**Kick-off: press brake tending robot**

Sheet-metal shops want a six-axis robot arm, with its gripper, that feeds a press brake, follows the fold and stacks the part. They run the machines themselves and pay for every repair, so their own fitters must be able to look after it. We expect to build 400 a year.

**The work**
- Folded panels 2,500 mm long, give or take 15 mm, in steel, stainless or aluminium. Some are perforated. They weigh up to 25 kg dry or 12 kg oily, and must be held with a threefold reserve against slipping.
- Other grippers will follow, so the flange takes 80 kg, tool included. The wrist holds 392 N m in roll, 392 N m in bend and 196 N m in twist.
- The wrist centre reaches 2,236 mm from the turning axis.
- The arm turns half a turn each way from straight ahead. Half a turn takes 2 s at most, at full reach and load.
- The ends of a panel come back to the same place within 1 mm.

**The place**
- An indoor shop with oil mist and scale.
- The floors already have four M20 anchors: a pair 430 mm apart and a pair 220 mm apart, with 625 mm between the pairs. On the floor we have 600 x 850 mm, plugs included.
- Hoists take 750 kg, for the robot complete.
- Tools fit ISO 9409-1-80-6-M8.
- The control cabinet exists: 200 V servo supply, 24 V, and air at 6 bar.

**When things go wrong**
- Loss of power or air must not drop the arm or the panel.
- If an axis runs past its range at full speed, no housing may break; only small pieces may need changing.
- Grease is renewed without opening a gearbox. An axis is reset on site without measuring equipment.

**Us**
We build industrial robots. Our lathe takes pieces up to 300 mm long, and we have no horizontal mill.

The designer's answer:

**What full stretch costs**

The hard case is 80 kg with its centre 500 mm beyond the bend axis (392 N m / 785 N) and the arm straight out. The reach is made of 320 mm from turning axis to shoulder, an 870 mm lower arm, and a forearm 1,025 mm long set 210 mm above the elbow: 320 + 870 + √(1,025² + 210²) = 2,236 mm.

The load alone puts 785 N x 1.546 m = 1,214 N m on the elbow and 785 x 2.416 = 1,897 N m on the shoulder. With the links estimated at 99, 71, 23 and 10 kg from lower arm to wrist, the totals are about 1,550 and 3,500 N m.

**Keeping the motors at the elbow**

Bend and twist motors in the wrist would do away with long shafts. Each weighs 6.25 kg, so two would add 12.5 x 9.81 x 1.046 = 128 N m at the elbow, less some 20 for the shafts saved. The elbow reducer is rated at 1,600 N m and has only about 50 left. So all three wrist motors sit at the back of the elbow casing, over the elbow axis, and two drive through the forearm.

A balancer on the shoulder would allow a smaller drive there, but it is one more wearing unit for the owner. Without it the 3,724 N m reducer has about 6% spare on estimated masses, so it is to be tested.

**Six drives**

Every axis has a bought servo motor with a spring-applied brake, and a bought cycloidal reducer whose own bearings carry the next link; at the bend axis a ball bearing opposite helps. At 78% efficiency:

- Turn: 23.5 N m x 127.8 gives 2,340 N m; the reducer limits it to 1,960, with a 4,900 peak. At about 1,000 kg m², the motor's rotor included, that is 4.9 rad/s². At 120 deg/s, the most that its amplifier allows, half a turn takes 1.50 + 0.43 = 1.9 s.
- Shoulder: 30 x 162 gives 3,790 N m, limited to 3,724.
- Elbow: 15 x 145 gives 1,700 N m, limited to 1,600.
- Roll and bend: 5.39 N m motors at 98.8 and 102 to 1, limited to 412 N m against 392.
- Twist: the same motor at 61.5 to 1, limited to 245 N m against 196.

The roll reducer also carries the forearm as a cantilever: about 1,120 N m at rest against its 1,660 N m tilting rating. At the elbow's 4,000 N m peak that becomes roughly 1,120 x 4,000 / 1,550 = 2,890 N m, so its maker must give a rating for short peaks.

**A full turn, and still a hard stop**

A fixed block 40 mm wide and a 34 mm striker at 199 mm radius would take 21 degrees out of the circle. The stop is therefore a bar that swings 16 degrees each way between two lugs of the base. The striker carries it over and lays it against a lug.

At the drive's peak the striker pushes with 4,900 / 0.199 = 24.6 kN, 47 mm beyond the lug's nose. That gives 181 MPa in the 40 x 24 mm S355 bar. In a hit at speed the bar bends round the nose and takes 4.5 kN m x 0.70 rad = 3.1 kJ. It is then renewed, and its pivot bush probably too.

At the shoulder, a lug first squeezes a rubber pad by 30% and then lands on a steel block that can be changed. The elbow has a bolted striker forward and a buffer backward. The three wrist axes have no stops.

**Shafts through the forearm**

The bend drive is a 25 mm tube, and the twist drive a 12 mm shaft inside it. A 12 mm steel shaft whirls at about 1,450 / L² rpm (L in metres). Over its 856 mm span that is 1,980 rpm, below the 2,390 rpm that twist needs. A bronze bush at mid-span raises it to about 7,900.

Twist passes five gear meshes. Their backlash adds up to 0.015 rad at the reducer's input, or 0.015 / 41 = 0.00037 rad at the flange. At the end of a panel, 1.25 m out, that is 0.46 mm. To hold it there, the mitre gears are bought as lapped pairs and set with shims.

Tube and shaft are 846 and 898 mm long, too long for the lathe. They are sawn from ground stock, and their ends are milled and form-ground, which is slow.

**Holding a panel by its ends**

Suction cups fail on perforated panels, and magnets on aluminium. The gripper clamps the panel end to end: a 160 x 50 mm aluminium beam carries a cross arm at each end, each with an air cylinder of 50 mm bore and a rubber-faced pad.

The far pad runs to its end stop at 6 bar (1,178 N) and is the datum. The near pad presses at 4 bar (785 N), so it cannot push the far one back. With 50 mm strokes the pads hold lengths of 2,476 to 2,526 mm and open to 2,576.

Threefold reserve on 25 kg needs a friction of 736 / (2 x 785) = 0.47 dry, and 12 kg oily needs 0.22. The beam sags about 3 mm at its ends with a 25 kg panel. That repeats and can be taught, but the beam needs time to settle.

**Housings for 400 a year**

The housings are hollow, with thick seats in thin walls. Sand casting round cores makes that with patterns that 400 a year can bear; welding would mean many fitted plates and distortion at the bearing seats. Base, turret and lower arm are ductile iron. Elbow casing, forearm and wrist body are A356 aluminium, because their weight hangs on the elbow. Castings have draft, and 4 mm of stock on most machined faces.

Without a horizontal mill, the forearm's end bores are cut with the casting on end; the shims take up the error. Shafts and gears are alloy steel, the spur gears hobbed and case-hardened. Covers, brackets and rub plates are milled, turned or laser-cut.

The anchors lie outside the base's 460 mm foot, so a 25 mm steel floor plate joins them.

**Cables that twist and bend**

The harness rises through a lined 62 mm bore in the turn axis. It is clamped with the arm straight ahead and lies loose for 1,070 mm, so it twists only half a turn each way. It then runs up the outside of the arm, over plastic rub plates and, at the shoulder, behind a guide, where it can be seen and changed.

**Building and looking after it**

The base is bolted to its plate, then turret, lower arm and elbow casing follow. Forearm and wrist are built and shimmed on a bench and bolted on as one; the wrist motors, harness and gripper come last.

Each grease chamber has an inlet and an outlet. Gauge pins in reamed holes set each axis's zero. The battery board has two sockets, so the new encoder battery goes on before the old one comes off.

**Check against the brief**

Seven changes asked for below are not in the model that follows: a thicker neck, jaws for flat panels, the rod locks, a stop for bend, a stronger backward stop for the elbow, a wider harness loop there, and more slack or a swivel for the tool line. All seven hold up its release.

- Reach 2,236 mm: met. Half a turn each way: met.
- Wrist moments: twist met, 245 N m against 196. Roll and bend, 412 against 392, have 5% spare at an assumed 78% efficiency and are to be tested. 80 kg at full reach: missed, as the elbow casing's neck is estimated at 134 MPa at the drive's peak. The drive brakes as hard as it starts, so the stress can swing by ±134 MPa, and sand-cast A356 endures about 60. The neck must be thickened until it stays below that; where the metal has to go is to be worked out, and its weight has to fit within the elbow's 3%. The drives are to be tested as well, as the elbow's has only about 3% spare on estimated masses, and I have no tilting rating for the twist reducer, nor one for short peaks on the roll reducer.
- Half a turn in 2 s: 1.9 s worked out; to be tested.
- Panel length: met. Threefold grip: to be tested, dry and oily. Missed for thin panels that are still flat: 25 kg of 2 mm steel, 637 mm wide, buckles at π² x 210,000 x 425 / 2,500² = 141 N end to end, or 564 N with its ends held rigid, against the clamp's 785 N. For these the gripper needs jaws that clamp an edge through its thickness; their size and force are to be worked out.
- Panel ends within 1 mm: 0.46 mm from the twist gears alone; the whole is to be tested.
- Floor space: met, 524 x 758 mm. Anchors, tool flange and supplies: met. Oil mist and scale: the gearboxes are sealed; to be tested.
- 750 kg: met, about 672 kg.
- Loss of power: to be tested. The brakes must hold the arm, which takes about 3,500 / 162 = 22 N m at the shoulder motor. A bistable valve with a check valve keeps the clamp shut.
- Loss of air: missed, as it is open for how long the check valve keeps the clamp shut. Each cylinder needs a spring-applied rod lock that grips when its air fails. The locks' holding force, air line and play are to be worked out: under 785 N the beam and cross arms spring only about 0.3 mm in all, and play in the locks uses that up. The hold on a panel is then to be tested, and the locks add to the beam's sag.
- Runaway: to be tested on the turn axis. At 170 deg/s and full stretch with 80 kg, about 4.4 kJ, the motor's rotor included, would meet a bar good for 3.1. With this gripper and a 25 kg panel it would be about 3.1 kJ, with nothing to spare. The turn motor's amplifier therefore caps the axis at 120 deg/s, which leaves 4.4 x (120 / 170)² = 2.2 kJ. A motor that still drives adds about 4,900 N m x 0.70 x 47 / 199 = 0.8 kJ while the bar bends; that makes 3.0, so the hit at 120 deg/s is to be tested. Missed on bend: it has no stop, and a few degrees past its range the wrist body meets the forearm. It needs a replaceable stop that lands before they do; its size is to be worked out, and it may cost some range. Roll and twist would wind up the tool line; whether anything else breaks is to be tested. The shoulder, and the elbow forward, are to be tested. Missed on the elbow backward: at 160 deg/s the load alone brings 0.5 x 80 x (1.546 x 2.79)² = 744 J. Squeezed by half, the 20 mm buffer would have to push with 744 / 0.010 = 74 kN on average. That bends the motor plate's 25 mm thick ear at about 400 MPa, and 6061-T6 yields at some 275. It needs a larger buffer on a separate steel ear that can be changed; their sizes are to be worked out.
- Greasing without opening a gearbox: met, but the rub plates and the guide must come off to reach the shoulder and elbow outlets, and the gripper to reach the twist reducer's.
- Resetting on site: met.

Three more weak spots stay open. Over the elbow the harness flexes at an estimated 41 to 50 mm radius where 68 would be better, so it will wear there first until its loop is widened. The loose tool line suits moderate wrist turns; near a full turn of twist it bends too tightly and needs more slack or a swivel. And in some poses the long beam can strike the turret, which the controller must prevent; its barred zones are still to be set.

design.py (build123d, millimetres) builds the pieces and their assembly, and ends with product, the parts list, where each made piece names the folder of its shop programs. Its other words: bodies: what moves as one, the first standing still; joins: how the copies of a body hold; joints: a tree, each at 0 in the pose drawn; stops: copies that meet at the end of a range; couples: gears, screws, belts and cables; followers: pushed along until they touch; order: each copy with the way it comes from, and how far; show: about six seconds of the product at work; stands: false if it is held, hung or bolted down; mounted: what a wall, door or bench holds; pushed: stays until it is moved on; yearly: how many are made in a year; spec: the ratings, loads, sizes and flows of such a product; turn: leaves its place by turning; drives: what moves each axis; tools: tool points with their payload; harnesses: wires and cables with their ends, holds and runs, cut to length; tolerances: datums, sizes and fits that matter, by piece. Part 1 of 5:

FILE: design.py
"""Six-axis handling robot, 80 kg and 2,236 mm, with a beam gripper for a press brake."""
import functools
import math
from typing import NamedTuple

from build123d import *


# ---------------------------------------------------------------- standards
PITCH = {3: 0.5, 4: 0.7, 5: 0.8, 6: 1, 8: 1.25, 10: 1.5, 12: 1.75, 16: 2, 20: 2.5}  # ISO 261
CLEARANCE = {3: 3.4, 4: 4.5, 5: 5.5, 6: 6.6, 8: 9, 10: 11, 12: 13.5, 16: 17.5, 20: 22}  # ISO 273
CAP_HEAD = {3: (5.5, 2.5), 4: (7, 3), 5: (8.5, 4), 6: (10, 5), 8: (13, 6), 10: (16, 8), 12: (18, 10), 16: (24, 14), 20: (30, 17)}  # ISO 4762: head, key
COUNTERBORE = {5: 10, 6: 11, 8: 14.5, 10: 18, 12: 20, 16: 26}
BEARINGS = {"6001": (12, 28, 8), "6005": (25, 47, 12), "6903": (17, 30, 7), "6909": (45, 68, 12), "6910": (50, 72, 12)}  # ISO 15
SIDES = {"+X": (1, 0, 0), "-X": (-1, 0, 0), "+Y": (0, 1, 0), "-Y": (0, -1, 0), "+Z": (0, 0, 1), "-Z": (0, 0, -1)}
CENTRE = ((0, 0),)
STOCK, SPOT_FACE = 4, 2  # machining stock on castings
DRAFT = 1.5
SLOPE = math.tan(math.radians(DRAFT))
LEAD_IN = 0.6
PRESS = 0.02  # interference of a bearing in aluminium or a stop dowel; a journal, a steel seat or a hub's pilot has half of it
RAMP = 30  # the cone that leads bearings and seals from a spline's relief up onto the journal
SHAFT_CONE = (0.4, 1)  # the lead-in on a shaft's end, deep and long
DRIVE_FIT = 0.07  # interference of a pin or bush
SEATS = {name: outside - PRESS for name, (_, outside, _) in BEARINGS.items()}
JOURNALS = {name: bore + PRESS / 2 for name, (bore, _, _) in BEARINGS.items()}
SLIDE = 0.04  # clearance of a spigot in its H7 seat
SHIM = 0.5  # as drawn; the fitter picks one of 0.3 to 0.7 to set each pair of mitre gears
ZERO_PIN, ZERO_MARK = 8, 4  # reamed holes that a gauge pin lines up when the encoders are set: main axes, wrist axes
TORQUE_CONSTANT = 0.8  # N m per A of all windings: 189 V of back-EMF at 3,910 rpm, the fastest that an axis asks


def polar(radius, angle, centre=(0, 0)):
    return centre[0] + radius * math.cos(math.radians(angle)), centre[1] + radius * math.sin(math.radians(angle))


def circle(d, count, start=0, centre=(0, 0)):
    return tuple(polar(d / 2, start + 360 * k / count, centre) for k in range(count))


def grid(us, vs):
    return tuple((u, v) for u in us for v in vs)


def both_sides(half):
    """The whole outline from its right half, which starts and ends on the mid-line."""
    return [*half, *[(-c[0], *c[1:]) for c in half[-2:0:-1]]]


def sign(side):
    return 1 if side[0] == "+" else -1


def opposite(side):
    return ("-" if side[0] == "+" else "+") + side[1]


def point(side, at, spot=(0, 0)):
    """A spot is (y, z) on an X side, (x, z) on a Y side and (x, y) on a Z side."""
    u, v = spot
    return {"X": (at, u, v), "Y": (u, at, v), "Z": (u, v, at)}[side[1]]


def plane(side, at=0, spot=(0, 0)):
    return Plane(point(side, at, spot), x_dir=(0, 1, 0) if side[1] == "X" else (1, 0, 0), z_dir=SIDES[side])


def place(side, at=0, spot=(0, 0), spin=0):
    return plane(side, at, spot).location * Rot(0, 0, spin)


class Cut(NamedTuple):
    """Round features sunk from one side. kind: drill, tap, ream, spot (flat floor), pocket, or seat (a fit with a lead-in)."""
    kind: str
    side: str
    at: float
    spots: tuple
    d: float
    depth: float
    through: bool = False

    @property
    def drilled(self):
        """Diameter and full depth of the drill that goes first."""
        if self.kind == "tap":
            return round(self.d - PITCH[self.d] + 0.01, 1), self.depth + (0 if self.through else 2 * PITCH[self.d])
        stock, beyond = (0.1, 0.6) if self.d <= 4 else (0.2, 2) if self.d <= 13 else (0.5, 2)
        return (self.d - stock, self.depth + (0 if self.through else beyond)) if self.kind == "ream" else (self.d, self.depth)

    def passage(self, depth):
        """The tap drill's hole, carried on into the room behind."""
        return self._replace(kind="drill", d=self.drilled[0], depth=depth, through=True)

    @property
    def threads(self):
        return [{"male": False, "d": self.d, "pitch": PITCH[self.d], "from": point(self.side, self.at, s),
                 "to": point(self.side, self.at - sign(self.side) * self.depth, s)} for s in self.spots]


class Facing(NamedTuple):
    """A face milled flat between two corner spots."""
    side: str
    at: float
    low: tuple
    high: tuple
    stock: float = 10


class Bolts(NamedTuple):
    """A bolted joint. at: the joint face; side: toward the heads; wall: the thickness of a wall that is tapped through."""
    side: str
    at: float
    spots: tuple
    size: int
    grip: float
    length: float
    sink: float = 0
    wall: float = 0

    def level(self, height):
        return self.at + sign(self.side) * height

    def on(self, side, at):
        return self._replace(side=side, at=at)

    @property
    def holes(self):
        return Cut("drill", self.side, self.level(self.grip), self.spots, CLEARANCE[self.size], self.grip, True)

    @property
    def sinks(self):
        return Cut("spot", self.side, self.level(self.grip + self.sink), self.spots, COUNTERBORE[self.size], self.sink)

    @property
    def tapped(self):
        depth = self.wall or math.ceil(self.length - self.grip + 1.5 * PITCH[self.size])
        return Cut("tap", self.side, self.at, self.spots, self.size, depth, bool(self.wall))

    @property
    def seats(self):
        return [place(self.side, self.level(self.grip), s) for s in self.spots]


class Key(NamedTuple):
    """DIN 6885 parallel key."""
    width: float
    height: float
    length: float
    sunk: float

    def top(self, shaft):
        return shaft / 2 + self.height - self.sunk + 0.2


class Clip(NamedTuple):
    """A retaining ring: the diameters of its seat, its groove and its free edge."""
    name: str
    seat: float
    groove: float
    edge: float
    thickness: float

    @property
    def width(self):
        return self.thickness + 0.1

    def beside(self, face, way):
        """The ring and the span of its groove, on one side of the face that it holds."""
        return self, *sorted((face, face + way * self.width))


class ORing(NamedTuple):
    """A face seal, squeezed 22% in a groove that it fills to 75%."""
    bore: float
    cord: float

    @property
    def depth(self):
        return 0.78 * self.cord

    @property
    def width(self):
        return 1.35 * self.cord


class Gear(NamedTuple):
    """thin: what is taken off each tooth, which is half the backlash of its mesh."""
    module: float
    teeth: int
    thin: float
    start: float = 0
    end: float = 0

    @property
    def radius(self):
        return self.module * self.teeth / 2

    @property
    def tip(self):
        return self.radius + self.module

    @property
    def root(self):
        return self.radius - 1.25 * self.module


class ShaftSpline(NamedTuple):
    """A 20 degree involute spline on a shaft's end, up to 0.01 tight on its flanks. Its teeth have a gear's full depth"""
    gear: Gear
    length: float
    relief: float  # the floor behind the teeth, where the hob runs out

    @property
    def major(self):
        return 2 * self.gear.tip

    @property
    def minor(self):
        """The hub's bore before it is broached."""
        return self.major - 3.2 * self.gear.module

    def teeth(self, end, way):
        """way: +1 or -1, from that end into the shaft."""
        start, end = sorted((end, end + way * self.length))
        return self.gear._replace(start=start, end=end)

    def nose(self, journal, end, way):
        """The shaft's outline from its end to its journal: lead-in, teeth, relief and cone."""
        tip, floor = self.gear.tip, self.gear.root - 0.025
        cone = round((journal / 2 - floor) / math.tan(math.radians(RAMP)), 1)
        corners = [(tip - SHAFT_CONE[0], 0), (tip, SHAFT_CONE[1]), (tip, self.length - tip + floor), (floor, self.length), (floor, self.length + self.relief), (journal / 2, self.length + self.relief + cone)]
        return [(r, end + way * along) for r, along in corners]


class Servo(NamedTuple):
    """AC servo motor: flange face at z = 0, shaft toward +z. Pairs are (diameter, length)."""
    side: float
    flange: float
    pilot: tuple
    bolt_circle: float
    bolt: tuple
    stator: float
    brake: float
    encoder: tuple
    shaft: tuple
    end_thread: int
    key: Key
    socket: float
    torque: float
    grams: tuple
    seal: ORing = None
    lip: tuple = None

    @property
    def amps(self):
        return self.torque / TORQUE_CONSTANT

    @property
    def name(self):
        return f"AC servo motor 200 V {self.amps:.1f} A, {self.torque} N m, wound for 4000 rpm, with 24 V brake and absolute encoder"

    def bolts(self, side, at, spot, wall=0):
        return Bolts(side, at, circle(self.bolt_circle, 4, 45, spot), self.bolt[0], self.flange, self.bolt[1], wall=wall)

    @property
    def end_hole(self):
        return Cut("tap", "+Z", self.shaft[1], CENTRE, self.end_thread, 2.5 * self.end_thread)

    @property
    def keyway_end(self):
        return self.shaft[1] - self.key.width - 1

    @property
    def key_at(self):
        return self.keyway_end - 1 - self.key.length / 2

    @property
    def power_mouth(self):
        return 0, self.side / 2 + 10, -self.stator + self.socket

    @property
    def encoder_mouth(self):
        return 0, self.encoder[0] / 2 + 8, -self.stator - self.brake - self.encoder[1] / 2


class Reducer(NamedTuple):
    """Cycloidal reducer: the seat of its case at z = 0. Pairs are (diameter, height from that seat); spigot, back and core lie behind it."""
    name: str
    ratio: float
    flange: tuple
    spigot: tuple
    back: tuple
    nose: tuple
    output: tuple
    head: float
    core: tuple
    bore: float
    grams: tuple


# ---------------------------------------------------------------- axes and pose
FLOOR_PLATE = 25
SHOULDER = (320, 540)
LOWER_ARM = 870
ELBOW_RISE = 210
FOREARM = 1025
HAND = 175
LEAN, DROOP = 32, 30  # lower arm from upright, forearm below level
BEND = 90 - DROOP
ELBOW_AXIS = (0, LOWER_ARM)
ROLL_AXIS = (0, ELBOW_RISE)

BASE = Pos(0, 0, FLOOR_PLATE)
ARM = BASE * Pos(SHOULDER[0], 0, SHOULDER[1]) * Rot(0, LEAN, 0)
ELBOW = ARM * Pos(0, 0, LOWER_ARM) * Rot(0, DROOP - LEAN, 0)
HEAD = ELBOW * Pos(FOREARM, 0, ELBOW_RISE)
WRIST = HEAD * Rot(0, BEND, 0)
TOOL = WRIST * Pos(HAND, 0, 0) * Rot(0, -90, 0)

# ---------------------------------------------------------------- motors, and reducers with flanges made to the robot maker's order
LARGE = Servo(176, 18, (114.3, 3), 200, (12, 40), 128, 50, (80, 38), (35, 60), 8, Key(10, 8, 32, 5), 46, 23.5, (12500, 6000, 4200, 500), ORing(120, 3), (35, 52, 7))
HEAVY = LARGE._replace(stator=160, torque=30, grams=(15800, 7600, 4200, 500), seal=None, lip=None)
MEDIUM = Servo(130, 12, (110, 4), 145, (8, 30), 147, 42, (76, 32), (22, 45), 6, Key(6, 6, 25, 3.5), 28, 15, (7200, 3300, 1800, 400))
SMALL = Servo(100, 10, (70, 3), 115, (6, 25), 118, 48, (72, 30), (16, 32), 5, Key(5, 5, 18, 3), 28, 5.39, (3300, 1400, 1200, 350), ORing(74, 2), (16, 28, 7))
TURN_RV = Reducer("hollow cycloidal reducer size 200, 34.86:1, 1960 N m", 34.86, (347, 25), (290, 10), (274, 50), (296, 45), (280, 57), 30, (236, 38), 122, (27000, 25000))
SHOULDER_RV = Reducer("cycloidal reducer size 380, 162:1, 3724 N m", 162, (325, 25), (270, 10), (254, 58), (276, 40), (250, 49), 34, (220, 48), 52, (20000, 23000))
ELBOW_RV = Reducer("cycloidal reducer size 160, 145:1, 1600 N m", 145, (238, 22), (190, 10), (176, 64), (192, 33), (168, 40), 26, (150, 56), 44, (9000, 12000))
ROLL_RV = Reducer("cycloidal reducer size 42 with bored input shaft, 41:1, 412 N m, 1660 N m tilting", 41, (172, 42), (126, 8), (120, 30), (172, 42), (172, 58), 15, (104, 22), 40, (5400, 6000))
BEND_RV = Reducer("cycloidal reducer size 42, 51:1, 412 N m", 51, (190, 10), (150, 10), (142, 20), (140, 22), (114, 26), 12, (110, 26), 36, (2800, 3100))
TWIST_RV = Reducer("compact cycloidal reducer size 25, 41:1, 245 N m", 41, (140, 14), (100, 5), (80, 13), (108, 26), (96, 28), 20, (66, 7), 22, (1500, 1200))
REDUCER_SEALS = {  # O-ring, reducer, the side and height of the grooved face
    "Turn case": (ORing(83, 2), TURN_RV, "-Z", -TURN_RV.back[1]), "Turn output": (ORing(234, 2.5), TURN_RV, "+Z", TURN_RV.output[1]),
    "Shoulder case": (ORing(274, 3), SHOULDER_RV, "-Z", 0), "Shoulder output": (ORing(100, 3), SHOULDER_RV, "+Z", SHOULDER_RV.output[1]),
    "Elbow case": (ORing(195, 2.5), ELBOW_RV, "-Z", 0), "Elbow output": (ORing(80, 3), ELBOW_RV, "+Z", ELBOW_RV.output[1]),
    "Roll case": (ORing(163, 2), ROLL_RV, "-Z", 0), "Bend output": (ORing(72, 2), BEND_RV, "-Z", -BEND_RV.core[1]), "Twist case": (ORing(104, 2), TWIST_RV, "-Z", 0)}

# ---------------------------------------------------------------- floor plate and base
PLATE_OUTLINE = [(-262, -420, 10), (262, -420, 10), (262, 285, 10), (-262, 285, 10)]
ANCHOR_HOLES = Cut("drill", "+Z", 0, (*grid((-215, 215), (-375,)), *grid((-110, 110), (250,))), 24, FLOOR_PLATE, True)
FOOT, FOOT_HALF, FOOT_WAIST = 30, 230, 212
BASE_TOP, BASE_RADII, BASE_WALL = 205, (202, 183), 14
BOX_HALF, BOX_END, BOX_TOP, BOX_WALL = 139, -380, 212, 15
WASHER = (21, 37, 3)  # ISO 7089 M20
FOOT_BOLTS = Bolts("+Z", 0, (*grid((-200, 200), (-160, 160)), *grid((-160, 160), (-200, 200))), 20, FOOT - SPOT_FACE + WASHER[2], 55, wall=FLOOR_PLATE)
FOOT_PIN = (12, 50)  # two locate the base on the floor plate, and stand proud of the foot to be drawn
FOOT_PINS = Cut("ream", "+Z", 0, ((203, -203), (-203, 203)), FOOT_PIN[0], 14)
TURN_CASE = Bolts("+Z", BASE_TOP, circle(320, 16, 11.25), 12, TURN_RV.flange[1], 40)
PANEL, PANEL_HALF, PANEL_SPAN = 5, 133, (8, 207)
PANEL_FACE = BOX_END - PANEL
PANEL_SCREWS = Bolts("-Y", BOX_END, (*grid((-124, 124), (18, 108, 197)), (30, 18), (0, 197)), 5, PANEL, 12)
# A hit at speed bends the bar round the nose at 4.5 kN m and 120 kN at most: 2 kJ take 26 degrees, 3.1 kJ the 40 that the lug's back allows. The bar is then renewed.
# Lying against one lug, the bar still reaches into the striker's circle, so that the striker throws it over when it comes round from the other side
STOP_PIVOT, STOP_SEAT, STOP_SIZE, STOP_SWING, STOP_BEND = (0, -350), 216, (173, 40, 24), 16, 40
STOP_BUSH = (20, 30, 3)
STOP_SOCKET = Cut("seat", "+Z", STOP_SEAT, (STOP_PIVOT,), STOP_BUSH[0], 10)  # the bush stands in it, so that the screw takes no shear
STOP_SCREW = Bolts("+Z", STOP_SEAT - STOP_SOCKET.depth, (STOP_PIVOT,), 12, STOP_SOCKET.depth + STOP_SIZE[2] + 0.5 + STOP_BUSH[2], 55, wall=20)
SILL, SILL_AT = 30, (20, -200)  # the sill of the window between box and barrel carries the first harness clamp
LUG_TOP, LUG_NOSE, LUG_END = STOP_SEAT + 26, (82, 100), 108  # the nose is measured along the swung stop
LUG_SCREW = Bolts("+Z", LUG_TOP - 1, ((-76, -257),), 8, 0, 12)
TURN_ZERO = (110, -197)  # behind the other lug; the deck's hole stands over it when the arm points straight ahead
GREASE_PORT = Cut("drill", "-Z", -TURN_RV.back[1], (polar(100, -48),), 4, TURN_RV.back[1] - TURN_RV.core[1], True)  # inlet in the floor of the turn reducer
EARTH_WASHER = (6.4, 14, 1.6)
EARTH_SCREW = Bolts("-X", BOX_HALF - BOX_WALL, ((-330, 150),), 6, EARTH_WASHER[2], 12, wall=BOX_WALL)
BASE_CUTS = [
    Facing("-Z", 0, (-240, -400), (240, 240)),
    Cut("drill", "-Z", 0, FOOT_BOLTS.spots, 22, FOOT, True),
    Cut("ream", "-Z", 0, FOOT_PINS.spots, FOOT_PIN[0], FOOT, True),
    Cut("spot", "+Z", FOOT + 4, FOOT_BOLTS.spots, 39, 4 + SPOT_FACE),
    Cut("pocket", "+Z", BOX_TOP + 1, CENTRE, 374, BOX_TOP + 1 - BASE_TOP),
    Cut("seat", "+Z", BASE_TOP, CENTRE, TURN_RV.spigot[0], 12),
    Facing("+Z", STOP_SEAT, (-28, STOP_PIVOT[1] - 28), (28, STOP_PIVOT[1] + 28)),
    TURN_CASE.tapped, STOP_SOCKET, STOP_SCREW.tapped, Cut("spot", "+Z", LUG_TOP + 1, LUG_SCREW.spots, 16, 2), LUG_SCREW.tapped, Cut("ream", "+Z", BOX_TOP, (TURN_ZERO,), ZERO_PIN, 14),
    Facing("-Y", BOX_END, (-145, -10), (145, 220)), PANEL_SCREWS.tapped, EARTH_SCREW.tapped]

# Connector plate and what it carries, as (x, z)
POWER_HOOD, SIGNAL_HOOD = HOODS = ((-2, 84), 113), ((62, 75), 86)  # bulkhead housings of sizes 24B and 16B: place, length of the window
HOOD_WINDOW = 35
HOOD_HOLES = {length: grid((-16, 16), (-length / 2 - 8.5, length / 2 + 8.5)) for _, length in HOODS}
HOOD_SCREWS = Bolts("-Y", PANEL_FACE, tuple((x + u, z + v) for (x, z), length in HOODS for u, v in HOOD_HOLES[length]), 4, 4, 8, wall=PANEL)
USER_INLET, USER_HOLE, USER_BODY = (-88, 160), 28, 32
AIR_INLET, GREASE_INLET, AIR_HOLE = (52, 152), (82, 152), 16
HATCH, HATCH_SIZE, HATCH_WINDOW, HATCH_SHEET = (-72, 77), (88, 100), (76, 88, 12), 2  # it comes out with the battery and its board
HATCH_SCREWS = Bolts("-Y", PANEL_FACE, grid((HATCH[0] - 39, HATCH[0] + 39), (HATCH[1] - 45, HATCH[1] + 45)), 4, HATCH_SHEET, 6, wall=PANEL)
BOARD_AT, BOARD_SIZE, BOARD_HOLES, STANDOFF = (HATCH[0], 60), (70, 40, 1.6), grid((-30, 30), (-15, 15)), 10
BOARD_SCREWS = Bolts("+Z", 0, BOARD_HOLES, 3, BOARD_SIZE[2], 6)
BATTERY_AT, BATTERY_SIZE = (HATCH[0], 101), (54, 32, 18)
BATTERY_SCREWS = Bolts("+Z", 0, grid((-31, 31), (0,)), 3, 3, 8)
BOARD, BATTERY = (BASE * place("+Y", PANEL_FACE - HATCH_SHEET + STANDOFF, spot) for spot in (BOARD_AT, BATTERY_AT))

# ---------------------------------------------------------------- turret
DECK, DECK_TOP, DECK_RADIUS = 258, 290, 241
DRUM_TOP, DRUM_RADIUS, CHAMBER_TOP = 325, 150, 303
RIB_TOP, RIB_RADIUS, RIB_WIDTH = 395, 165, 34
CENTRE_GEAR, TURN_PINION = Gear(2.5, 88, 0.1, 0, 22), Gear(2.5, 24, 0.1, 141, 167)
CENTRE_GEAR_AT = 275
CHAMBER = Cut("seat", "-Z", DECK + 4, CENTRE, 2 * CENTRE_GEAR.tip + 3, CHAMBER_TOP - DECK - 6)  # bored with the reducer's seat, so that the O-ring lies 3.6 from a machined edge
TURN_MOTOR_ANGLE, TURN_MOTOR_SEAT = 155, 440
TURN_MOTOR = polar(CENTRE_GEAR.radius + TURN_PINION.radius, TURN_MOTOR_ANGLE)
PEDESTAL_RADIUS, PEDESTAL_FLANGE = 74, 24
TURN_STEADY = Cut("seat", "+Z", 318, (TURN_MOTOR,), BEARINGS["6910"][1], 318 - CHAMBER_TOP, True)  # for the pinion's bearing, bored with the motor's seat
PORT, PORT_THREAD, PORT_SUNK = 10, 14, 1.5  # a socket plug lies just under the cast face
PEDESTAL_PORT = Cut("tap", "-Y", TURN_MOTOR[1] - LARGE.side / 2 - 2, ((TURN_MOTOR[0], TURN_MOTOR_SEAT - PEDESTAL_FLANGE / 2),), PORT, PORT_THREAD)  # vents the room under the motor
RING_RADIUS, RING_FACE, SHOULDER_SEAT, SHOULDER_MOTOR_SEAT = 218, -88, -55, 50
DOG_FACE, DOG_AT, DOG_SIZE, DOG_PITCH = 233, ((-105, 294), (105, 294)), (36, 62, 6), 40
STRIKER_AT, STRIKER_HEAD, STRIKER_FLANGE = (199, 0), (34, 34), (74, 10)  # diameter, and how far it stands under the deck
STRIKER_SEAT = Cut("seat", "-Z", DECK, (STRIKER_AT,), STRIKER_FLANGE[0], 8)  # 120 kN give 200 MPa on this seat, 470 MPa in the head and 23 kN on a screw
STRIKER_SCREWS = Bolts("-Z", DECK + STRIKER_SEAT.depth, circle(55, 6, 30, STRIKER_AT), 8, 7.5, 20, sink=STRIKER_SEAT.depth + STRIKER_FLANGE[1] - 7.5)
CABLE_TUBE, CABLE_TUBE_SPAN = (70, 80, 108), (BASE_TOP - TURN_RV.back[1], 328)
CABLE_TUBE_SCREWS = Bolts("-Z", CABLE_TUBE_SPAN[0], circle(97, 4, 45), 4, 6, 12)
CABLE_TUBE_HOLES = CABLE_TUBE_SCREWS.on("-Z", 0).holes
TUBE_LINER = (62, 78, 5)  # bore, and diameter and height of its collar
TUBE_SEAL, SHOULDER_SEAL, ELBOW_SEAL, ROLL_SEAL = (80, 100, 10), (50, 72, 12), (42, 60, 12.5), (25, 40, 7)  # DIN 3760
# A lug of the arm squeezes the stop block's pad by 30% and lands on the two steel horns beside it, which bear the drive's peak (47 kN) at 120 MPa.
# A hit at full speed crushes the horns at some 160 kN, and the block is then renewed. Of its three hardened dowels the first takes 75 kN: 240 MPa in shear, 150 MPa on the iron.
STOP_CIRCLE, STOP_BLOCK, STOP_BLOCK_SPAN = 198, (44, 20), (-145, -95)  # radius; width and thickness; angles; behind the harness
STOP_PAD, STOP_NOTCH, STOP_DOWEL = (20, 18, 20), (24, 14), (20, 45)
STOP_HOLES = tuple(polar(STOP_CIRCLE, angle, SHOULDER) for angle in (-127.5, -112.5, *range(-90, 196, 15)))
STOP_BLOCK_SCREWS = Bolts("-Y", RING_FACE, STOP_HOLES[:2], 12, 7.5, 25, sink=12.5)
STOP_DOWELS = Cut("ream", "-Y", RING_FACE, tuple(polar(STOP_CIRCLE, angle, SHOULDER) for angle in (-135, -120, -105)), STOP_DOWEL[0], STOP_DOWEL[1] - STOP_BLOCK[1])
SHOULDER_ZERO = (-18, 234)  # from the shoulder axis, through the ring's lug into the upright arm
TURN_OUT = Bolts("+Z", CHAMBER.at, tuple(polar(128, a + 12 * k) for a in (34, 214) for k in range(6)), 12, DRUM_TOP - DECK - 5, 80, sink=2)
TURN_MOTOR_BOLTS = LARGE.bolts("+Z", TURN_MOTOR_SEAT, TURN_MOTOR, PEDESTAL_FLANGE)
SHOULDER_MOTOR_BOLTS = HEAVY.bolts("+Y", SHOULDER_MOTOR_SEAT, SHOULDER)
SHOULDER_CASE = Bolts("-Y", SHOULDER_SEAT, circle(300, 16, 11.25, SHOULDER), 12, SHOULDER_RV.flange[1], 45)
CENTRE_GEAR_SCREWS = Bolts("+Z", 10, circle(104, 6), 6, 6, 16)
DOG_SCREWS = Bolts("-Y", -DOG_FACE, tuple((x, z + v * DOG_PITCH / 2) for x, z in DOG_AT for v in (-1, 1)), 6, DOG_SIZE[2], 16)
TURRET_PLUGS = [Cut("tap", "+Z", DRUM_TOP - 1, (polar(85, 250), polar(85, 70)), 10, DRUM_TOP - 1 - CHAMBER_TOP, True),  # grease outlets of the turn gearbox
                Cut("tap", "+Y", 32, (polar(112, 90, SHOULDER), polar(112, 270, SHOULDER)), 10, 26, True)]  # the shoulder's vent and inlet
TURRET_CUTS = [
    Facing("-Z", DECK, (-250, -250), (260, 250)),
    Cut("seat", "-Z", DECK, CENTRE, TURN_RV.output[0], CHAMBER.at - DECK), CHAMBER,
    Cut("pocket", "-Z", CHAMBER_TOP - 1, CENTRE, TUBE_SEAL[1] + 8, 2),
    Cut("seat", "-Z", CHAMBER_TOP + 1, CENTRE, TUBE_SEAL[1], TUBE_SEAL[2]),
    Cut("drill", "-Z", TURN_OUT.at, TURN_OUT.spots, CLEARANCE[12], TURN_OUT.grip + 1, True),
    STRIKER_SEAT, STRIKER_SCREWS.tapped, Cut("ream", "-Z", DECK, ((TURN_ZERO[1], -TURN_ZERO[0]),), ZERO_PIN, DECK_TOP - DECK, True),
    Facing("+Z", TURN_MOTOR_SEAT, (TURN_MOTOR[0] - 95, TURN_MOTOR[1] - 95), (TURN_MOTOR[0] + 95, TURN_MOTOR[1] + 95)),
    Cut("seat", "+Z", TURN_MOTOR_SEAT, (TURN_MOTOR,), LARGE.pilot[0], 5), TURN_STEADY, TURN_MOTOR_BOLTS.tapped, TURN_OUT.sinks,
    Cut("spot", "+Z", DRUM_TOP + 1, TURRET_PLUGS[0].spots, 20, 2), TURRET_PLUGS[0],
    Cut("pocket", "-Y", RING_FACE - 1, (SHOULDER,), SHOULDER_RV.flange[0] + 3, SHOULDER_SEAT - RING_FACE + 1),
    Cut("seat", "-Y", SHOULDER_SEAT, (SHOULDER,), SHOULDER_RV.spigot[0], 12), SHOULDER_CASE.tapped,
    STOP_BLOCK_SCREWS.tapped._replace(spots=STOP_HOLES), STOP_DOWELS,
    Cut("ream", "-Y", RING_FACE + 5, ((SHOULDER[0] + SHOULDER_ZERO[0], SHOULDER[1] + SHOULDER_ZERO[1]),), ZERO_PIN, 22, True),
    *[Facing("-Y", -DOG_FACE, (x - 22, DECK - 5), (x + 22, z + 40)) for x, z in DOG_AT], DOG_SCREWS.tapped,
    Facing("+Y", SHOULDER_MOTOR_SEAT, (SHOULDER[0] - 96, SHOULDER[1] - 96), (SHOULDER[0] + 96, SHOULDER[1] + 96)),
    Cut("seat", "+Y", SHOULDER_MOTOR_SEAT, (SHOULDER,), HEAVY.pilot[0], 5),
    Cut("seat", "+Y", SHOULDER_MOTOR_SEAT - 5, (SHOULDER,), SHOULDER_SEAL[1], SHOULDER_SEAL[2] + 4), SHOULDER_MOTOR_BOLTS.tapped,
    Cut("spot", "+Y", 36, TURRET_PLUGS[1].spots, 20, 4), TURRET_PLUGS[1]]

# ---------------------------------------------------------------- lower arm: origin on the shoulder axis, z toward the elbow
ARM_FACE, ARM_PARTING, ARM_WALL, ARM_FACE_WALL = -223, -165, 8, 11
LOWER_HUB, UPPER_HUB, HUB_FLOOR = (172, -100), (126, -122), 26  # radius, inner face
HUB_LANDS, HUB_BEVELS, CORE_EYES = (140, 100), (40, 34), (55, 42)
ARM_ROWS = [  # z, half width, chamfer across, chamfer deep, inner face
    (0, 163, 52, 52, -112), (70, 161, 36, 36, -112), (150, 144, 32, 32, -112), (240, 119, 32, 32, -112), (330, 111, 32, 32, -113),
    (430, 110, 32, 32, -118), (530, 110, 32, 32, -126), (630, 111, 32, 32, -131), (720, 114, 32, 32, -132), (800, 119, 33, 33, -132), (870, 121, 36, 36, -132)]
ARM_RIBS, ARM_RIB = ARM_ROWS[3:8:2], (22, 44)  # inner ribs, which also feed the thick face wall as it freezes
ARM_PADS = [(-1, 685, 125), (1, 744, 128), (-1, 864, 133), (1, 885, 155), (-1, 232, 128)]  # side, z, reach; the first meets the elbow's buffer, the second its striker
ARM_LUGS, ARM_LUG_FACE = ((63.5, 79.5), (105.5, 121.5)), RING_FACE - 4  # angles; they meet the stop block just past each end of the range
ELBOW_ZERO = (146, 6, 31)  # radius from the elbow axis, and the angles of the holes in the arm's fourth pad and in the casing's neck
SHOULDER_OUT = Bolts("-Y", LOWER_HUB[1] - 4, tuple(polar(88, a + b) for a in (90, 210, 330) for b in (-30, -10, 10, 30)), 16, 21, 45, sink=98)  # driven through the hub by a long bit on an extension
ELBOW_OUT = Bolts("-Y", UPPER_HUB[1] - 4, circle(130, 12, 15, ELBOW_AXIS), 12, 21, 40, sink=76)
HUB_OUTLETS = [Cut("tap", "-Y", inner - HUB_FLOOR, (spot,), PORT, joint.at - inner + HUB_FLOOR, True)  # grease leaves the reducers here, behind the rub plates
               for (_, inner), spot, joint in ((LOWER_HUB, (0, 0), SHOULDER_OUT), (UPPER_HUB, ELBOW_AXIS, ELBOW_OUT))]
RUB = 5
LOWER_RUB = [(-132, 40, 90), (-132, -126, 125), (132, -126, 125), (132, 40, 90), (74, 176, 8), (-74, 176, 8)]
UPPER_RUB = [(-80, -88, 6), (80, -88, 6), (82, -52, 40), (92, -25, 60), (92, 86, 84), (-92, 86, 84), (-92, -25, 60), (-82, -52, 40)]
LOWER_RUB_SCREWS = Bolts("-Y", ARM_FACE, ((88, 92), (-40, -108), (40, -108)), 5, RUB, 14, wall=ARM_FACE_WALL + 1)
UPPER_RUB_SCREWS = Bolts("-Y", ARM_FACE, grid((-69, 69), (LOWER_ARM - 44,)), 5, RUB, 14, wall=ARM_FACE_WALL + 1)
GUIDE_OUTLINE = [(-100, 118, 16), (-98, 20, 85), (5, -38, 110), (92, -2, 30), (82, 118, 34), (26, 122, 18), (20, 64, 12)]
GUIDE_POST, GUIDE_SPIGOT, GUIDE_SHEET, LINER_SHEET = (16, 68), 13, 3, 2  # the spigots pass through the plastic, so that the screws clamp steel only
GUIDE_SCREWS = Bolts("-Y", ARM_FACE, ((-82, 92), (68, 40)), 6, RUB + GUIDE_POST[1] + LINER_SHEET + GUIDE_SHEET, 90, wall=ARM_FACE_WALL + 1)

# Harness carriers: sheet paths are mid-lines
SHEET, BRACKET_SHEET = 3, 4
BEND_RADII = {SHEET: 3, BRACKET_SHEET: 8}
BUNDLE, TRUNK = 20, 26  # the bare wires, after and before the branches to the turret's motors
WRAP, WRAP_LENGTH, WRAP_SQUEEZE = 40, 72, 0.6  # the cap closes a bush's bore by about 2
CLAMP_WIDTH, CLAMP_LENGTH, CLAMP_HEIGHT, CLAMP_WALL, CLAMP_PITCH = 72, 36, 34, 4, 58
HARNESS_Y = ARM_FACE - SHEET - CLAMP_HEIGHT
CARRIER_Y = ARM_FACE - SHEET / 2
RAIL_PATH, RAIL_SPAN = [(-48, CARRIER_Y - 20), (-48, CARRIER_Y), (48, CARRIER_Y), (48, CARRIER_Y - 20)], (192, 677)
ARM_CLAMPS = (217, 657)
RAIL_SCREWS = Bolts("-Y", ARM_FACE, grid((-CLAMP_PITCH / 2, CLAMP_PITCH / 2), (275, 605)), 6, SHEET, 12, wall=ARM_FACE_WALL + 1)
ARM_CLAMP_SCREWS = RAIL_SCREWS._replace(spots=grid((-CLAMP_PITCH / 2, CLAMP_PITCH / 2), ARM_CLAMPS), grip=SHEET + CLAMP_HEIGHT + CLAMP_WALL, length=50)
DECK_CLAMP, DECK_LEG, DECK_FOOT = 372, ARM_FACE - SHEET + BRACKET_SHEET / 2, DECK_TOP + BRACKET_SHEET / 2
DECK_BRACKET_PATH, DECK_BRACKET_SPAN = [(-194, DECK_FOOT), (DECK_LEG, DECK_FOOT), (DECK_LEG, DECK_CLAMP + 39)], (-38, 38)
DECK_BRACKET_SCREWS = Bolts("+Z", DECK_TOP, grid((-24, 24), (-202.5,)), 6, BRACKET_SHEET, 12)
DECK_CLAMP_SCREWS = Bolts("-Y", DECK_LEG + BRACKET_SHEET / 2, grid((0,), (DECK_CLAMP - CLAMP_PITCH / 2, DECK_CLAMP + CLAMP_PITCH / 2)), 6, BRACKET_SHEET + CLAMP_HEIGHT + CLAMP_WALL, 50)
RISER_CLAMP = 445  # on the far side, upright: it takes the harness as it comes over from the turn axis
RISER_BRACKET_PATH = [*DECK_BRACKET_PATH[:2], (DECK_LEG, RISER_CLAMP + 22)]
RISER_CLAMP_SCREWS = DECK_CLAMP_SCREWS._replace(spots=grid((-CLAMP_PITCH / 2, CLAMP_PITCH / 2), (RISER_CLAMP,)))
SILL_CLAMP_SCREWS = Bolts("+Z", SILL, circle(CLAMP_PITCH, 2, 0, SILL_AT), 6, CLAMP_HEIGHT + CLAMP_WALL, 50, wall=SILL)
BASE_CUTS.append(SILL_CLAMP_SCREWS.on("-Z", 0).tapped)
TURRET_JIG_CUTS = [DECK_BRACKET_SCREWS.tapped._replace(spots=tuple((s * x, s * y) for x, y in DECK_BRACKET_SCREWS.spots for s in (1, -1))), PEDESTAL_PORT.passage(42), PEDESTAL_PORT]
ARM_CUTS = [
    Facing("-Y", ARM_FACE, (-180, -180), (180, LOWER_ARM + 135)),
    SHOULDER_OUT.sinks, ELBOW_OUT.sinks,
    LOWER_RUB_SCREWS.tapped, UPPER_RUB_SCREWS.tapped, GUIDE_SCREWS.tapped, RAIL_SCREWS.tapped, ARM_CLAMP_SCREWS.tapped,
    Facing("+Y", LOWER_HUB[1], (-146, -146), (146, 146)), Facing("+Y", UPPER_HUB[1], (-110, LOWER_ARM - 110), (110, LOWER_ARM + 110)),
    Cut("seat", "+Y", LOWER_HUB[1], CENTRE, SHOULDER_RV.output[0], 4), Cut("seat", "+Y", UPPER_HUB[1], (ELBOW_AXIS,), ELBOW_RV.output[0], 4),
    *[Cut("drill", "+Y", b.at, b.spots, CLEARANCE[b.size], b.grip, True) for b in (SHOULDER_OUT, ELBOW_OUT)],
    *[port._replace(side="+Y", at=port.at + port.depth) for port in HUB_OUTLETS],
    Cut("ream", "+Y", ARM_ROWS[3][4] + 1, (SHOULDER_ZERO,), ZERO_PIN, ARM_WALL + 2, True), Cut("ream", "+Y", ARM_PARTING + 28, (polar(*ELBOW_ZERO[:2], ELBOW_AXIS),), ZERO_PIN, 14)]

# ---------------------------------------------------------------- elbow casing: origin on the elbow axis, x along the forearm
ELBOW_SEAT, ELBOW_MOTOR_SEAT, ELBOW_DRUM = -86, 45, 124
MOTOR_FACE, GEARBOX_REAR, GEARBOX_WALL, GEARBOX_FRONT, GEARBOX_HALF = 85, 110, 212, 232, 120
GEARBOX = [(0, 104), (66, 106, 20), (GEARBOX_HALF, 126, 16), (GEARBOX_HALF, 262, 30), (60, 335, 16), (0, 337)]  # half outline, (y, z)
GEAR_CHAMBER = [(0, 131), (56, 132, 30), (105, 153, 30), (105, 240, 40), (32, 319, 26), (0, 320)]
NECK_NEAR, NECK_FAR, NECK_WALL = -80, 18, 22  # the sides of the neck between drum and gearbox, and the wall that its pocket leaves at the near one
NECK_POCKET = [(114, 62, 10), (210, 85, 6), (210, 101, 6), (92, 101, 10)]
BRIDGE_TOP, BRIDGE_SPAN = ELBOW_DRUM - 0.5, (-104, 66)  # it ties the top of the drum to the gearbox's floor, and flares to that width there; behind the harness
TAB = (184, 200, 72, 392)  # rear, front, half width, top
USER_OUTLET, AIR_OUTLET = (8, 366), (48, 364)
ANGLED_PLUG = (26, 25, 30)  # diameter, height and length of its spout
ROLL_GEAR, ROLL_PINION = Gear(2, 53, 0.06, 0, 19), Gear(2, 22, 0.06, 78, 98)
BEND_GEAR, BEND_PINION = Gear(2, 50, 0.06, 0, 14), Gear(2, 25, 0.06, 48, 64)
TWIST_GEAR, TWIST_PINION = Gear(2, 45, 0.06, 0, 14), Gear(2, 30, 0.06, 28, 44)
TWIST_GEAR_AT, BEND_GEAR_AT, ROLL_GEAR_AT = 114, 134, 164
MOTOR_ANGLES = {"roll": 90, "bend": 205, "twist": -25}
WRIST_MOTORS = {axis: polar(ROLL_GEAR.radius + ROLL_PINION.radius, angle, ROLL_AXIS) for axis, angle in MOTOR_ANGLES.items()}
WRIST_MOTOR_BOLTS = Bolts("-X", MOTOR_FACE, tuple(s for m in WRIST_MOTORS.values() for s in circle(SMALL.bolt_circle, 4, 45, m)), 6, SMALL.flange, SMALL.bolt[1])
MOTOR_PLATE_SCREWS = Bolts("-X", GEARBOX_REAR, tuple((s * y, z) for y, z in ((112.5, 160), (112.5, 198), (108, 258), (60, 312)) for s in (1, -1)), 6, 18, 30, sink=7)
MOTOR_PLATE_DOWELS = grid((-84, 84), (285,))
ELBOW_CASE = Bolts("-Y", ELBOW_SEAT, circle(216, 16, 11.25), 10, ELBOW_RV.flange[1], 40)
ELBOW_MOTOR_BOLTS = MEDIUM.bolts("+Y", ELBOW_MOTOR_SEAT, (0, 0))
ROLL_WASHER = (8.4, 18, 2)  # DIN 6796 M8: 150 MPa on the spot face at 28 kN
ROLL_CASE = Bolts("-X", GEARBOX_FRONT, tuple(polar(75, a + 22 * k, ROLL_AXIS) for a in (-55, 125) for k in range(6)), 8, GEARBOX_FRONT - GEARBOX_WALL + ROLL_WASHER[2], 40)
ROLL_BOSS = (46, 186, 199)  # width, rear and front; it hangs from the roof and carries the roll pinion's bearing
ROLL_STEADY = Cut("seat", "-X", ROLL_BOSS[1], (WRIST_MOTORS["roll"],), BEARINGS["6903"][1], 10)
ROLL_POINTER, ROLL_ZERO = (102, 14, 3), 341  # a strip on top of the reducer, and the x of its hole, which stands over one in the forearm at roll 0
ROLL_POINTER_SCREWS = Bolts("+Z", ELBOW_RISE + ROLL_RV.flange[0] / 2 + 3, grid((255, 263), (0,)), 4, ROLL_POINTER[2], 10)
ROLL_POINTER_DOWEL = (3, 8)  # two, in a reamed hole and a slot, hold the eye within 0.05, which is 0.03 degrees
ROLL_POINTER_DOWELS = Cut("ream", "+Z", ROLL_POINTER_SCREWS.at, grid((248.5, 269.5), (0,)), ROLL_POINTER_DOWEL[0], ROLL_POINTER_DOWEL[1] - ROLL_POINTER[2])
ROLL_GEAR_SCREWS = Bolts("-Z", 16, circle(61, 6), 5, 16, 25)
ELBOW_CLAMP, ELBOW_FOOT, ELBOW_LEG = (38, 216), -GEARBOX_HALF - 2 - BRACKET_SHEET / 2, ARM_FACE - 14  # the leg and its nuts pass over the lower arm
ELBOW_BRACKET_PATH = [(192, ELBOW_FOOT), (134, ELBOW_FOOT), (96, ELBOW_LEG), (ELBOW_CLAMP[0] - CLAMP_WIDTH / 2 - 1, ELBOW_LEG)]
ELBOW_BRACKET_SPAN, ELBOW_WINDOW = (152, 268), (70, 66, 12)
ELBOW_BRACKET_SCREWS = Bolts("-Y", -GEARBOX_HALF - 2, grid((154, 180), (168, 250)), 6, BRACKET_SHEET, 14)
ELBOW_CLAMP_SCREWS = DECK_CLAMP_SCREWS._replace(at=ELBOW_LEG + BRACKET_SHEET / 2, spots=grid((ELBOW_CLAMP[0] - CLAMP_PITCH / 2, ELBOW_CLAMP[0] + CLAMP_PITCH / 2), (ELBOW_CLAMP[1],)))
ELBOW_STOP, ELBOW_STRIKER_HEAD, ELBOW_STRIKER_FLANGE, ELBOW_STRIKER_SPIGOT = (136, 128), (28, 34), (44, 6), (25, 24)  # the screw draws the flange onto the boss; the spigot only locates it
ELBOW_STRIKER_SCREW = Bolts("-Y", ELBOW_BRACKET_SCREWS.at + ELBOW_STRIKER_SPIGOT[1] + 1, (ELBOW_STOP,), 10, ELBOW_STRIKER_SPIGOT[1] + ELBOW_STRIKER_HEAD[1] - 9, 70, sink=10)
EAR, BUFFER = (-182, 186, 234), (40, 20)  # the motor plate's ear (end, bottom, top) and its buffer stop the elbow backward; behind the bracket
BUFFER_STUD = Bolts("-X", MOTOR_FACE, ((-160, 210),), 8, 0, 14)
MOTOR_PLATE_FOOT = ELBOW_DRUM + 1.5  # its lower edge, over the bridge

MOTOR_PLATE = [(GEARBOX_HALF, MOTOR_PLATE_FOOT, 10), *both_sides(GEARBOX)[3:-3], (-GEARBOX_HALF, 262, 12), (-GEARBOX_HALF, EAR[2] + 6, 12), (EAR[0], EAR[2], 10), (EAR[0], EAR[1], 10),
               (-GEARBOX_HALF, EAR[1] - 16, 12), (-GEARBOX_HALF, MOTOR_PLATE_FOOT, 10)]
CASING_PLUGS = [Cut("tap", "+Y", GEARBOX_HALF - 1, ((142, 178),), 10, 16, True),  # grease inlet of the wrist gearbox, low at the back
                Cut("tap", "+Y", 28, (polar(86, 180), polar(86, 270)), 10, 30, True),  # the elbow's vent and inlet
                Cut("tap", "+X", GEARBOX_FRONT, ((-38, 299),), 10, GEARBOX_FRONT - GEARBOX_WALL + SPOT_FACE, True)]  # the gearbox's outlet, in the opposite corner
CASING_CUTS = [
    Cut("pocket", "-Y", ELBOW_SEAT - 5, CENTRE, 2 * ELBOW_DRUM + 2, 5),
    Cut("seat", "-Y", ELBOW_SEAT, CENTRE, ELBOW_RV.spigot[0], 12), ELBOW_CASE.tapped,
    Facing("-Y", ELBOW_BRACKET_SCREWS.at, (112, 102), (200, 270)), ELBOW_BRACKET_SCREWS.tapped,
    Cut("seat", "-Y", ELBOW_BRACKET_SCREWS.at, (ELBOW_STOP,), ELBOW_STRIKER_SPIGOT[0], ELBOW_STRIKER_SPIGOT[1] + 1), ELBOW_STRIKER_SCREW.tapped,
    Cut("ream", "-Y", NECK_NEAR - 1, (polar(*ELBOW_ZERO[::2]),), ZERO_PIN, NECK_WALL + 2, True),
    Facing("+Y", ELBOW_MOTOR_SEAT, (-72, -72), (72, 72)),
    Cut("seat", "+Y", ELBOW_MOTOR_SEAT, CENTRE, MEDIUM.pilot[0], 5), Cut("seat", "+Y", ELBOW_MOTOR_SEAT - 5, CENTRE, ELBOW_SEAL[1], ELBOW_SEAL[2] + 4),
    ELBOW_MOTOR_BOLTS.tapped, *[Cut("spot", "+Y", p.at + 4, p.spots, 20, 4) for p in CASING_PLUGS[:2]],
    Facing("+X", GEARBOX_FRONT, (-125, 95), (125, 345)),
    Cut("seat", "+X", GEARBOX_FRONT, (ROLL_AXIS,), ROLL_RV.spigot[0], GEARBOX_FRONT - GEARBOX_WALL + SPOT_FACE, True),
    Cut("drill", "+X", GEARBOX_FRONT, ROLL_CASE.spots, CLEARANCE[ROLL_CASE.size], ROLL_CASE.grip, True), *CASING_PLUGS,
    Cut("spot", "+X", TAB[1] + 3, (USER_OUTLET,), 40, 4), Cut("spot", "+X", TAB[1] + 3, (AIR_OUTLET,), 26, 4),
    Cut("spot", "+X", TAB[1], (USER_OUTLET,), USER_HOLE, 20, True), Cut("drill", "+X", TAB[1], (AIR_OUTLET,), AIR_HOLE, 20, True),
    Facing("-X", GEARBOX_REAR, (-125, ELBOW_DRUM + 1), (125, 345)), MOTOR_PLATE_SCREWS.tapped, Cut("ream", "-X", GEARBOX_REAR, MOTOR_PLATE_DOWELS, 8, 10),
    Cut("spot", "-X", GEARBOX_WALL - SPOT_FACE - 1, ROLL_CASE.spots, ROLL_WASHER[1] + 1, SPOT_FACE + 1), ROLL_STEADY]
TIE_MOUNT, TIE_STUD = (22, 16, 9), (6, 6)
PLATE_MOUNTS = Cut("tap", "+Y", GEARBOX_HALF, grid(((MOTOR_FACE + GEARBOX_REAR) / 2,), (182,)), TIE_STUD[0], 9)
CASING_MOUNTS = Cut("tap", "+Y", GEARBOX_HALF - 2, grid((165,), (145,)), TIE_STUD[0], 9)
CASING_CUTS += [Cut("spot", "+Y", GEARBOX_HALF + 1, CASING_MOUNTS.spots, 28, 3), CASING_MOUNTS]
MOTOR_PLATE_CUTS = [
    Cut("seat", "-X", MOTOR_FACE, tuple(WRIST_MOTORS.values()), SMALL.pilot[0], GEARBOX_REAR - MOTOR_FACE, True), WRIST_MOTOR_BOLTS.tapped,
    MOTOR_PLATE_SCREWS.sinks, MOTOR_PLATE_SCREWS.holes, Cut("ream", "+X", GEARBOX_REAR, MOTOR_PLATE_DOWELS, 8, 12), PLATE_MOUNTS, BUFFER_STUD.tapped,
    Cut("spot", "+X", GEARBOX_REAR, (ROLL_AXIS,), 16, 5)]  # room for the twist gear's screw

# ---------------------------------------------------------------- forearm: origin at the wrist centre
FOREARM_ROOT = GEARBOX_FRONT + ROLL_RV.output[1] - FOREARM
FOREARM_FLANGE, FLANGE_BACK = (86, 19), (70.5, 6)  # radius and thickness; where its back is faced
FOREARM_SKIN = [(70, FOREARM_ROOT + FOREARM_FLANGE[1] + 3), (70, -619, 4), (65, -613, 4), (51, -470, 400), (49, -230, 400), (38, -105, 200), (38, 42, 3), (20, 44)]  # (r, x)
FOREARM_ROOM = [(51, FOREARM_ROOT + 22), (59, FOREARM_ROOT + 40, 20), (58, -640, 100), (41, -470, 300), (39, -230, 300), (28, -110, 60), (20, -84, 10)]
FOREARM_BOSSES, FOREARM_BOSS_TOP = (-400, -205), 64
FOREARM_PAD, FOREARM_PAD_SCREW = 77, -668
BOSS_SCREWS = [Bolts(side, z, ((x, 0),), 6, 0, 10) for side, x, z in (("+Z", FOREARM_BOSSES[0], FOREARM_BOSS_TOP), ("+Z", FOREARM_PAD_SCREW, FOREARM_PAD - 1), ("-Z", FOREARM_PAD_SCREW, -FOREARM_PAD))]
HEAD_NEAR, HEAD_FAR, HEAD_RADII, HEAD_BORE, HEAD_NOSE = -50, 42, (55, 47), 66, 42
ROLL_PILOT = (110, 5)
FLANGE_SEGMENT = (FLANGE_BACK[0] + 0.5, 5, 2)  # two hard half rings spread each screw's 28 kN to 110 MPa on the flange: inner radius, thickness, gap between them
ROLL_OUT = Bolts("+X", FOREARM_ROOT, circle(156, 12, 15), 8, FOREARM_FLANGE[1] + FLANGE_SEGMENT[1], 35)
ROLL_DOWEL, ROLL_DOWEL_SUNK = (10, 20), 8  # it clocks the forearm on the reducer
ROLL_DOWEL_HOLE = Cut("ream", "+Z", ROLL_RV.output[1], ((72, 0),), ROLL_DOWEL[0], ROLL_DOWEL_SUNK)
ROLL_DOWEL_SLOT = (ROLL_DOWEL[0] + 1, ROLL_DOWEL[0] + SLIDE, 4.5, *ROLL_DOWEL_HOLE.spots)  # radial in the forearm, so that the pilot alone centres it
ROLL_DOWEL_FLOOR = FOREARM_ROOT + ROLL_DOWEL[1] - ROLL_DOWEL_SUNK + 0.5
LARGE_MITRE, SMALL_MITRE, MITRE_FACE = Gear(2, 30, 0.025), Gear(2, 20, 0.025), 8  # all five meshes of the twist train make 1.25 arcmin at the flange
SMALL_HUB, LARGE_HUB = (20, 27), (34, 56)  # diameter, distance of its end from the cone apex
TUBE, TUBE_MOUTH, SHAFT = (25, 17), 0.45, 12  # the tube's outside, its raw bore and that bore's lead-in
SEAL_TRACK = (FOREARM_ROOT - 10, FOREARM_ROOT + 12)  # where the tube is hardened for the roll seal
# At peak torque, with three teeth in four bearing, the flanks see 50 MPa at most in the twist train (19 N m) and 22 MPa in the bend train (26 N m); the reliefs see 110 MPa of shear.
TUBE_SPLINE, MITRE_SPLINE = ShaftSpline(Gear(0.5, 42, 0), 8, 4.7), ShaftSpline(Gear(0.5, 22, 0), 9, 2.6)
SPUR_SPLINE = MITRE_SPLINE._replace(length=10)
TUBE_SPAN, SHAFT_SPAN = (BEND_GEAR_AT + 9 - FOREARM, -36), (TWIST_GEAR_AT - FOREARM, -13.5)
# The steady bush halves the inner shaft's span, so that it whirls only at about 8,000 rpm. It goes in on the shaft, between two snap rings;
# two O-rings, squeezed 13 to 27% as the raw bore scatters, centre it in the tube and keep it from turning there.
STEADY, STEADY_AT, STEADY_FLOAT = (SHAFT + SLIDE, 16, 20), -460, 0.5
STEADY_SEAL, STEADY_GLAND, STEADY_RINGS = ORing(14, 1.5), Clip("O-ring 14 x 1.5", STEADY[1], 14.6, 17, 1.9), (-5, 5)
STEADY_GLANDS = [STEADY_GLAND.beside(z - STEADY_GLAND.width / 2, 1) for z in STEADY_RINGS]
SMALL_SEAT, SMALL_SLIP = BEARINGS["6001"][1] - PRESS / 2, 0.01  # a 6001 is pressed on one ring only, which takes 8 of its 11 to 25 um (C3); its standing ring slips on
SHAFT_CLIP, BORE_CLIP = Clip("circlip DIN 471 12 x 1", SHAFT, 11.5, 15.5, 1), Clip("bore circlip SB 28 x 1.2, without lugs", BEARINGS["6001"][1], 28.8, 25.2, 1.2)
SNAP_RING, HUB_CLIP = Clip("circlip SW 12 x 1, without lugs", SHAFT, 11.4, 14, 1), Clip("circlip SW 22 x 1.2, without lugs", TUBE_SPLINE.major, 21.2, 24.7, 1.2)
TUBE_CLIP = Clip("circlip SW 25 x 1.2, without lugs", TUBE[0], 24.2, 27.7, 1.2)
HUB_RECESS = (26, 2.5 - TUBE_SPAN[1])  # for the large mitre gear's circlip: diameter, distance of its floor from the cone apex
HUB_RIM = SMALL_HUB[1] - 3  # the front of that gear's hub, which carries the circlip of the inner shaft's bearing
HEAD_FLOOR, RETAINER = -42, (40, 4, 0.5)  # the ring that clamps the front 6005 on its shim: bore, flange, gap under the flange
RETAINER_SCREWS = Bolts("+X", HEAD_FLOOR, circle(57, 4, 45), 4, sum(RETAINER[1:]), 12)
CARTRIDGE_SPAN, CARTRIDGE_FLANGE = (24, 66), (67, 5)
STUB, STUB_SPAN, END_GEAR_AT = JOURNALS["6001"], (13.5, 79.5), 62
GEAR_WASHER = (4.3, 16, 1.5)
SHAFT_SCREW, STUB_SCREW = Bolts("-Z", SHAFT_SPAN[0], CENTRE, 4, GEAR_WASHER[2], 12), Bolts("+Z", STUB_SPAN[1], CENTRE, 4, GEAR_WASHER[2] + 0.5, 12)
HEAD_PORT = Cut("tap", "+Z", HEAD_RADII[1], CENTRE, PORT, HEAD_RADII[1] - HEAD_BORE / 2 + STOCK, True)  # grease inlet; the outlet is in the middle of the bend reducer
CARTRIDGE_SCREWS = Bolts("+Y", HEAD_FAR, circle(56, 4, 45), 5, CARTRIDGE_FLANGE[1], 12)
BEND_OUT = Bolts("-Y", HEAD_NEAR, circle(90, 12, 15), 8, 47.5, 60, sink=4.5)  # the holes straddle the head's bore, and stay blind
FOREARM_JIG_CUTS = [RETAINER_SCREWS.tapped, BOSS_SCREWS[2].tapped]
FOREARM_CUTS = [
    Facing("-X", FOREARM_ROOT, (-90, -90), (90, 90)), Cut("seat", "-X", FOREARM_ROOT, CENTRE, ROLL_PILOT[0], ROLL_PILOT[1] + 2),
    Cut("drill", "-X", FOREARM_ROOT, ROLL_OUT.spots, CLEARANCE[8], FOREARM_FLANGE[1], True),
    Cut("seat", "+X", HEAD_RADII[0] + 2, CENTRE, HEAD_BORE, HEAD_RADII[0] + 2 - HEAD_FLOOR),
    Cut("seat", "+X", HEAD_FLOOR, CENTRE, SEATS["6005"], LARGE_HUB[1] + BEARINGS["6005"][2] + SHIM + HEAD_FLOOR),
    Facing("-Y", HEAD_NEAR, (-60, -60), (60, 60)), Cut("seat", "-Y", HEAD_NEAR, CENTRE, HEAD_BORE + 1, 30), BEND_OUT.tapped._replace(depth=14.4),
    Facing("+Y", HEAD_FAR, (-52, -52), (52, 52)), Cut("seat", "+Y", HEAD_FAR, CENTRE, BEARINGS["6909"][0], 20, True), CARTRIDGE_SCREWS.tapped,
    *[Facing("+Z", FOREARM_BOSS_TOP, (x - 20, -20), (x + 20, 20)) for x in FOREARM_BOSSES],
    Cut("tap", "+Z", FOREARM_BOSS_TOP, grid(FOREARM_BOSSES, (0,)), 6, 12), Cut("spot", "+Z", FOREARM_PAD + 1, BOSS_SCREWS[1].spots, 12, 2), BOSS_SCREWS[1].tapped, HEAD_PORT,
    Cut("ream", "+Z", FOREARM_PAD, ((ROLL_ZERO - FOREARM, 0),), ZERO_MARK, 8), Cut("ream", "+Z", HEAD_RADII[1], ((0, HEAD_FAR - 6),), ZERO_MARK, 6)]

# ---------------------------------------------------------------- wrist body: origin at the wrist centre, x toward the flange
NEAR_CHEEK, FAR_CHEEK, CHEEK_RADIUS = (-76, -54), (46, 66), 95
CHEEK_BEARING_AT = FAR_CHEEK[1] - BEARINGS["6909"][2] - 1  # its outer ring stays clear of the side cover with any shim under the cartridge
LAST_SHAFT, TWIST_SEAT, TWIST_DRUM = 90, 132, (72, 103)  # the drum's radius and rear
END_GEAR, IDLER = Gear(2, 22, 0.04, 6, 18), Gear(2, 23, 0.04, 0, 12)
SIDE_COVER = [(-49, -49, 48), (131, -49, 22), (131, 49, 22), (-49, 49, 48)]
SIDE_COVER_HEIGHT, SIDE_COVER_POCKET = 27, (28, 21)
BEND_CASE = Bolts("-Y", NEAR_CHEEK[0], tuple(polar(84, a) for a in (-8, 8, 45, 75, 105, 135, 160, 173.3, 186.7, 200, 225, 255, 285, 315)), 6, 21, 35, sink=13)
TWIST_CASE = Bolts("+X", TWIST_SEAT, tuple(polar(61, a + 90 * k) for k in range(4) for a in (32, 58)), 6, TWIST_RV.flange[1], 25)
TWIST_OUT = Bolts("+Z", 0, tuple(polar(38, a) for a in (60, 120, 240, 300)), 8, 6.5, 20, sink=8.5)
LAST_CARTRIDGE_SCREWS = CARTRIDGE_SCREWS._replace(spots=circle(56, 4, 45, (LAST_SHAFT, 0)))
SIDE_COVER_SCREWS = Bolts("+Y", FAR_CHEEK[1], (*grid((-29,), (-29, 29)), *grid((20, 62, 102), (-41, 41))), 5, 17, 25, sink=10)
IDLER_STUD, IDLER_WASHER = 16, (6.4, 16, 1.6)
IDLER_SCREW = Bolts("+Y", FAR_CHEEK[1] - 4, ((LAST_SHAFT / 2, 0),), 6, IDLER_STUD + IDLER_WASHER[2], 25)
WRIST_PLUG = Cut("tap", "+Y", FAR_CHEEK[1] + SIDE_COVER_HEIGHT, ((20, 16), (70, -16)), 6, SIDE_COVER_HEIGHT - SIDE_COVER_POCKET[1], True)
COVER_MOUNTS = Cut("tap", "+Y", WRIST_PLUG.at, ((-37, 0),), TIE_STUD[0], 9)
TWIST_PORTS = [Cut("tap", side, sign(side) * TWIST_DRUM[0], ((112, 0),), PORT, PORT_THREAD) for side in ("+Z", "-Z")]  # grease in and out, across the last mitre gears
BEND_ZERO = Cut("ream", "+Z", SIDE_COVER[2][1], ((0, FAR_CHEEK[0] + 6),), ZERO_MARK, 6)  # beside the hole in the forearm's head at bend 0, for a gauge with two pins
WRIST_JIG_CUTS = [*[cut for port in TWIST_PORTS for cut in (port.passage(50), port)], BEND_ZERO]
TWIST_POINTER, TWIST_ZERO = (68, 35, 12), 164  # a block on the near cheek, and the x of its hole, which faces one in the tool flange at twist 0
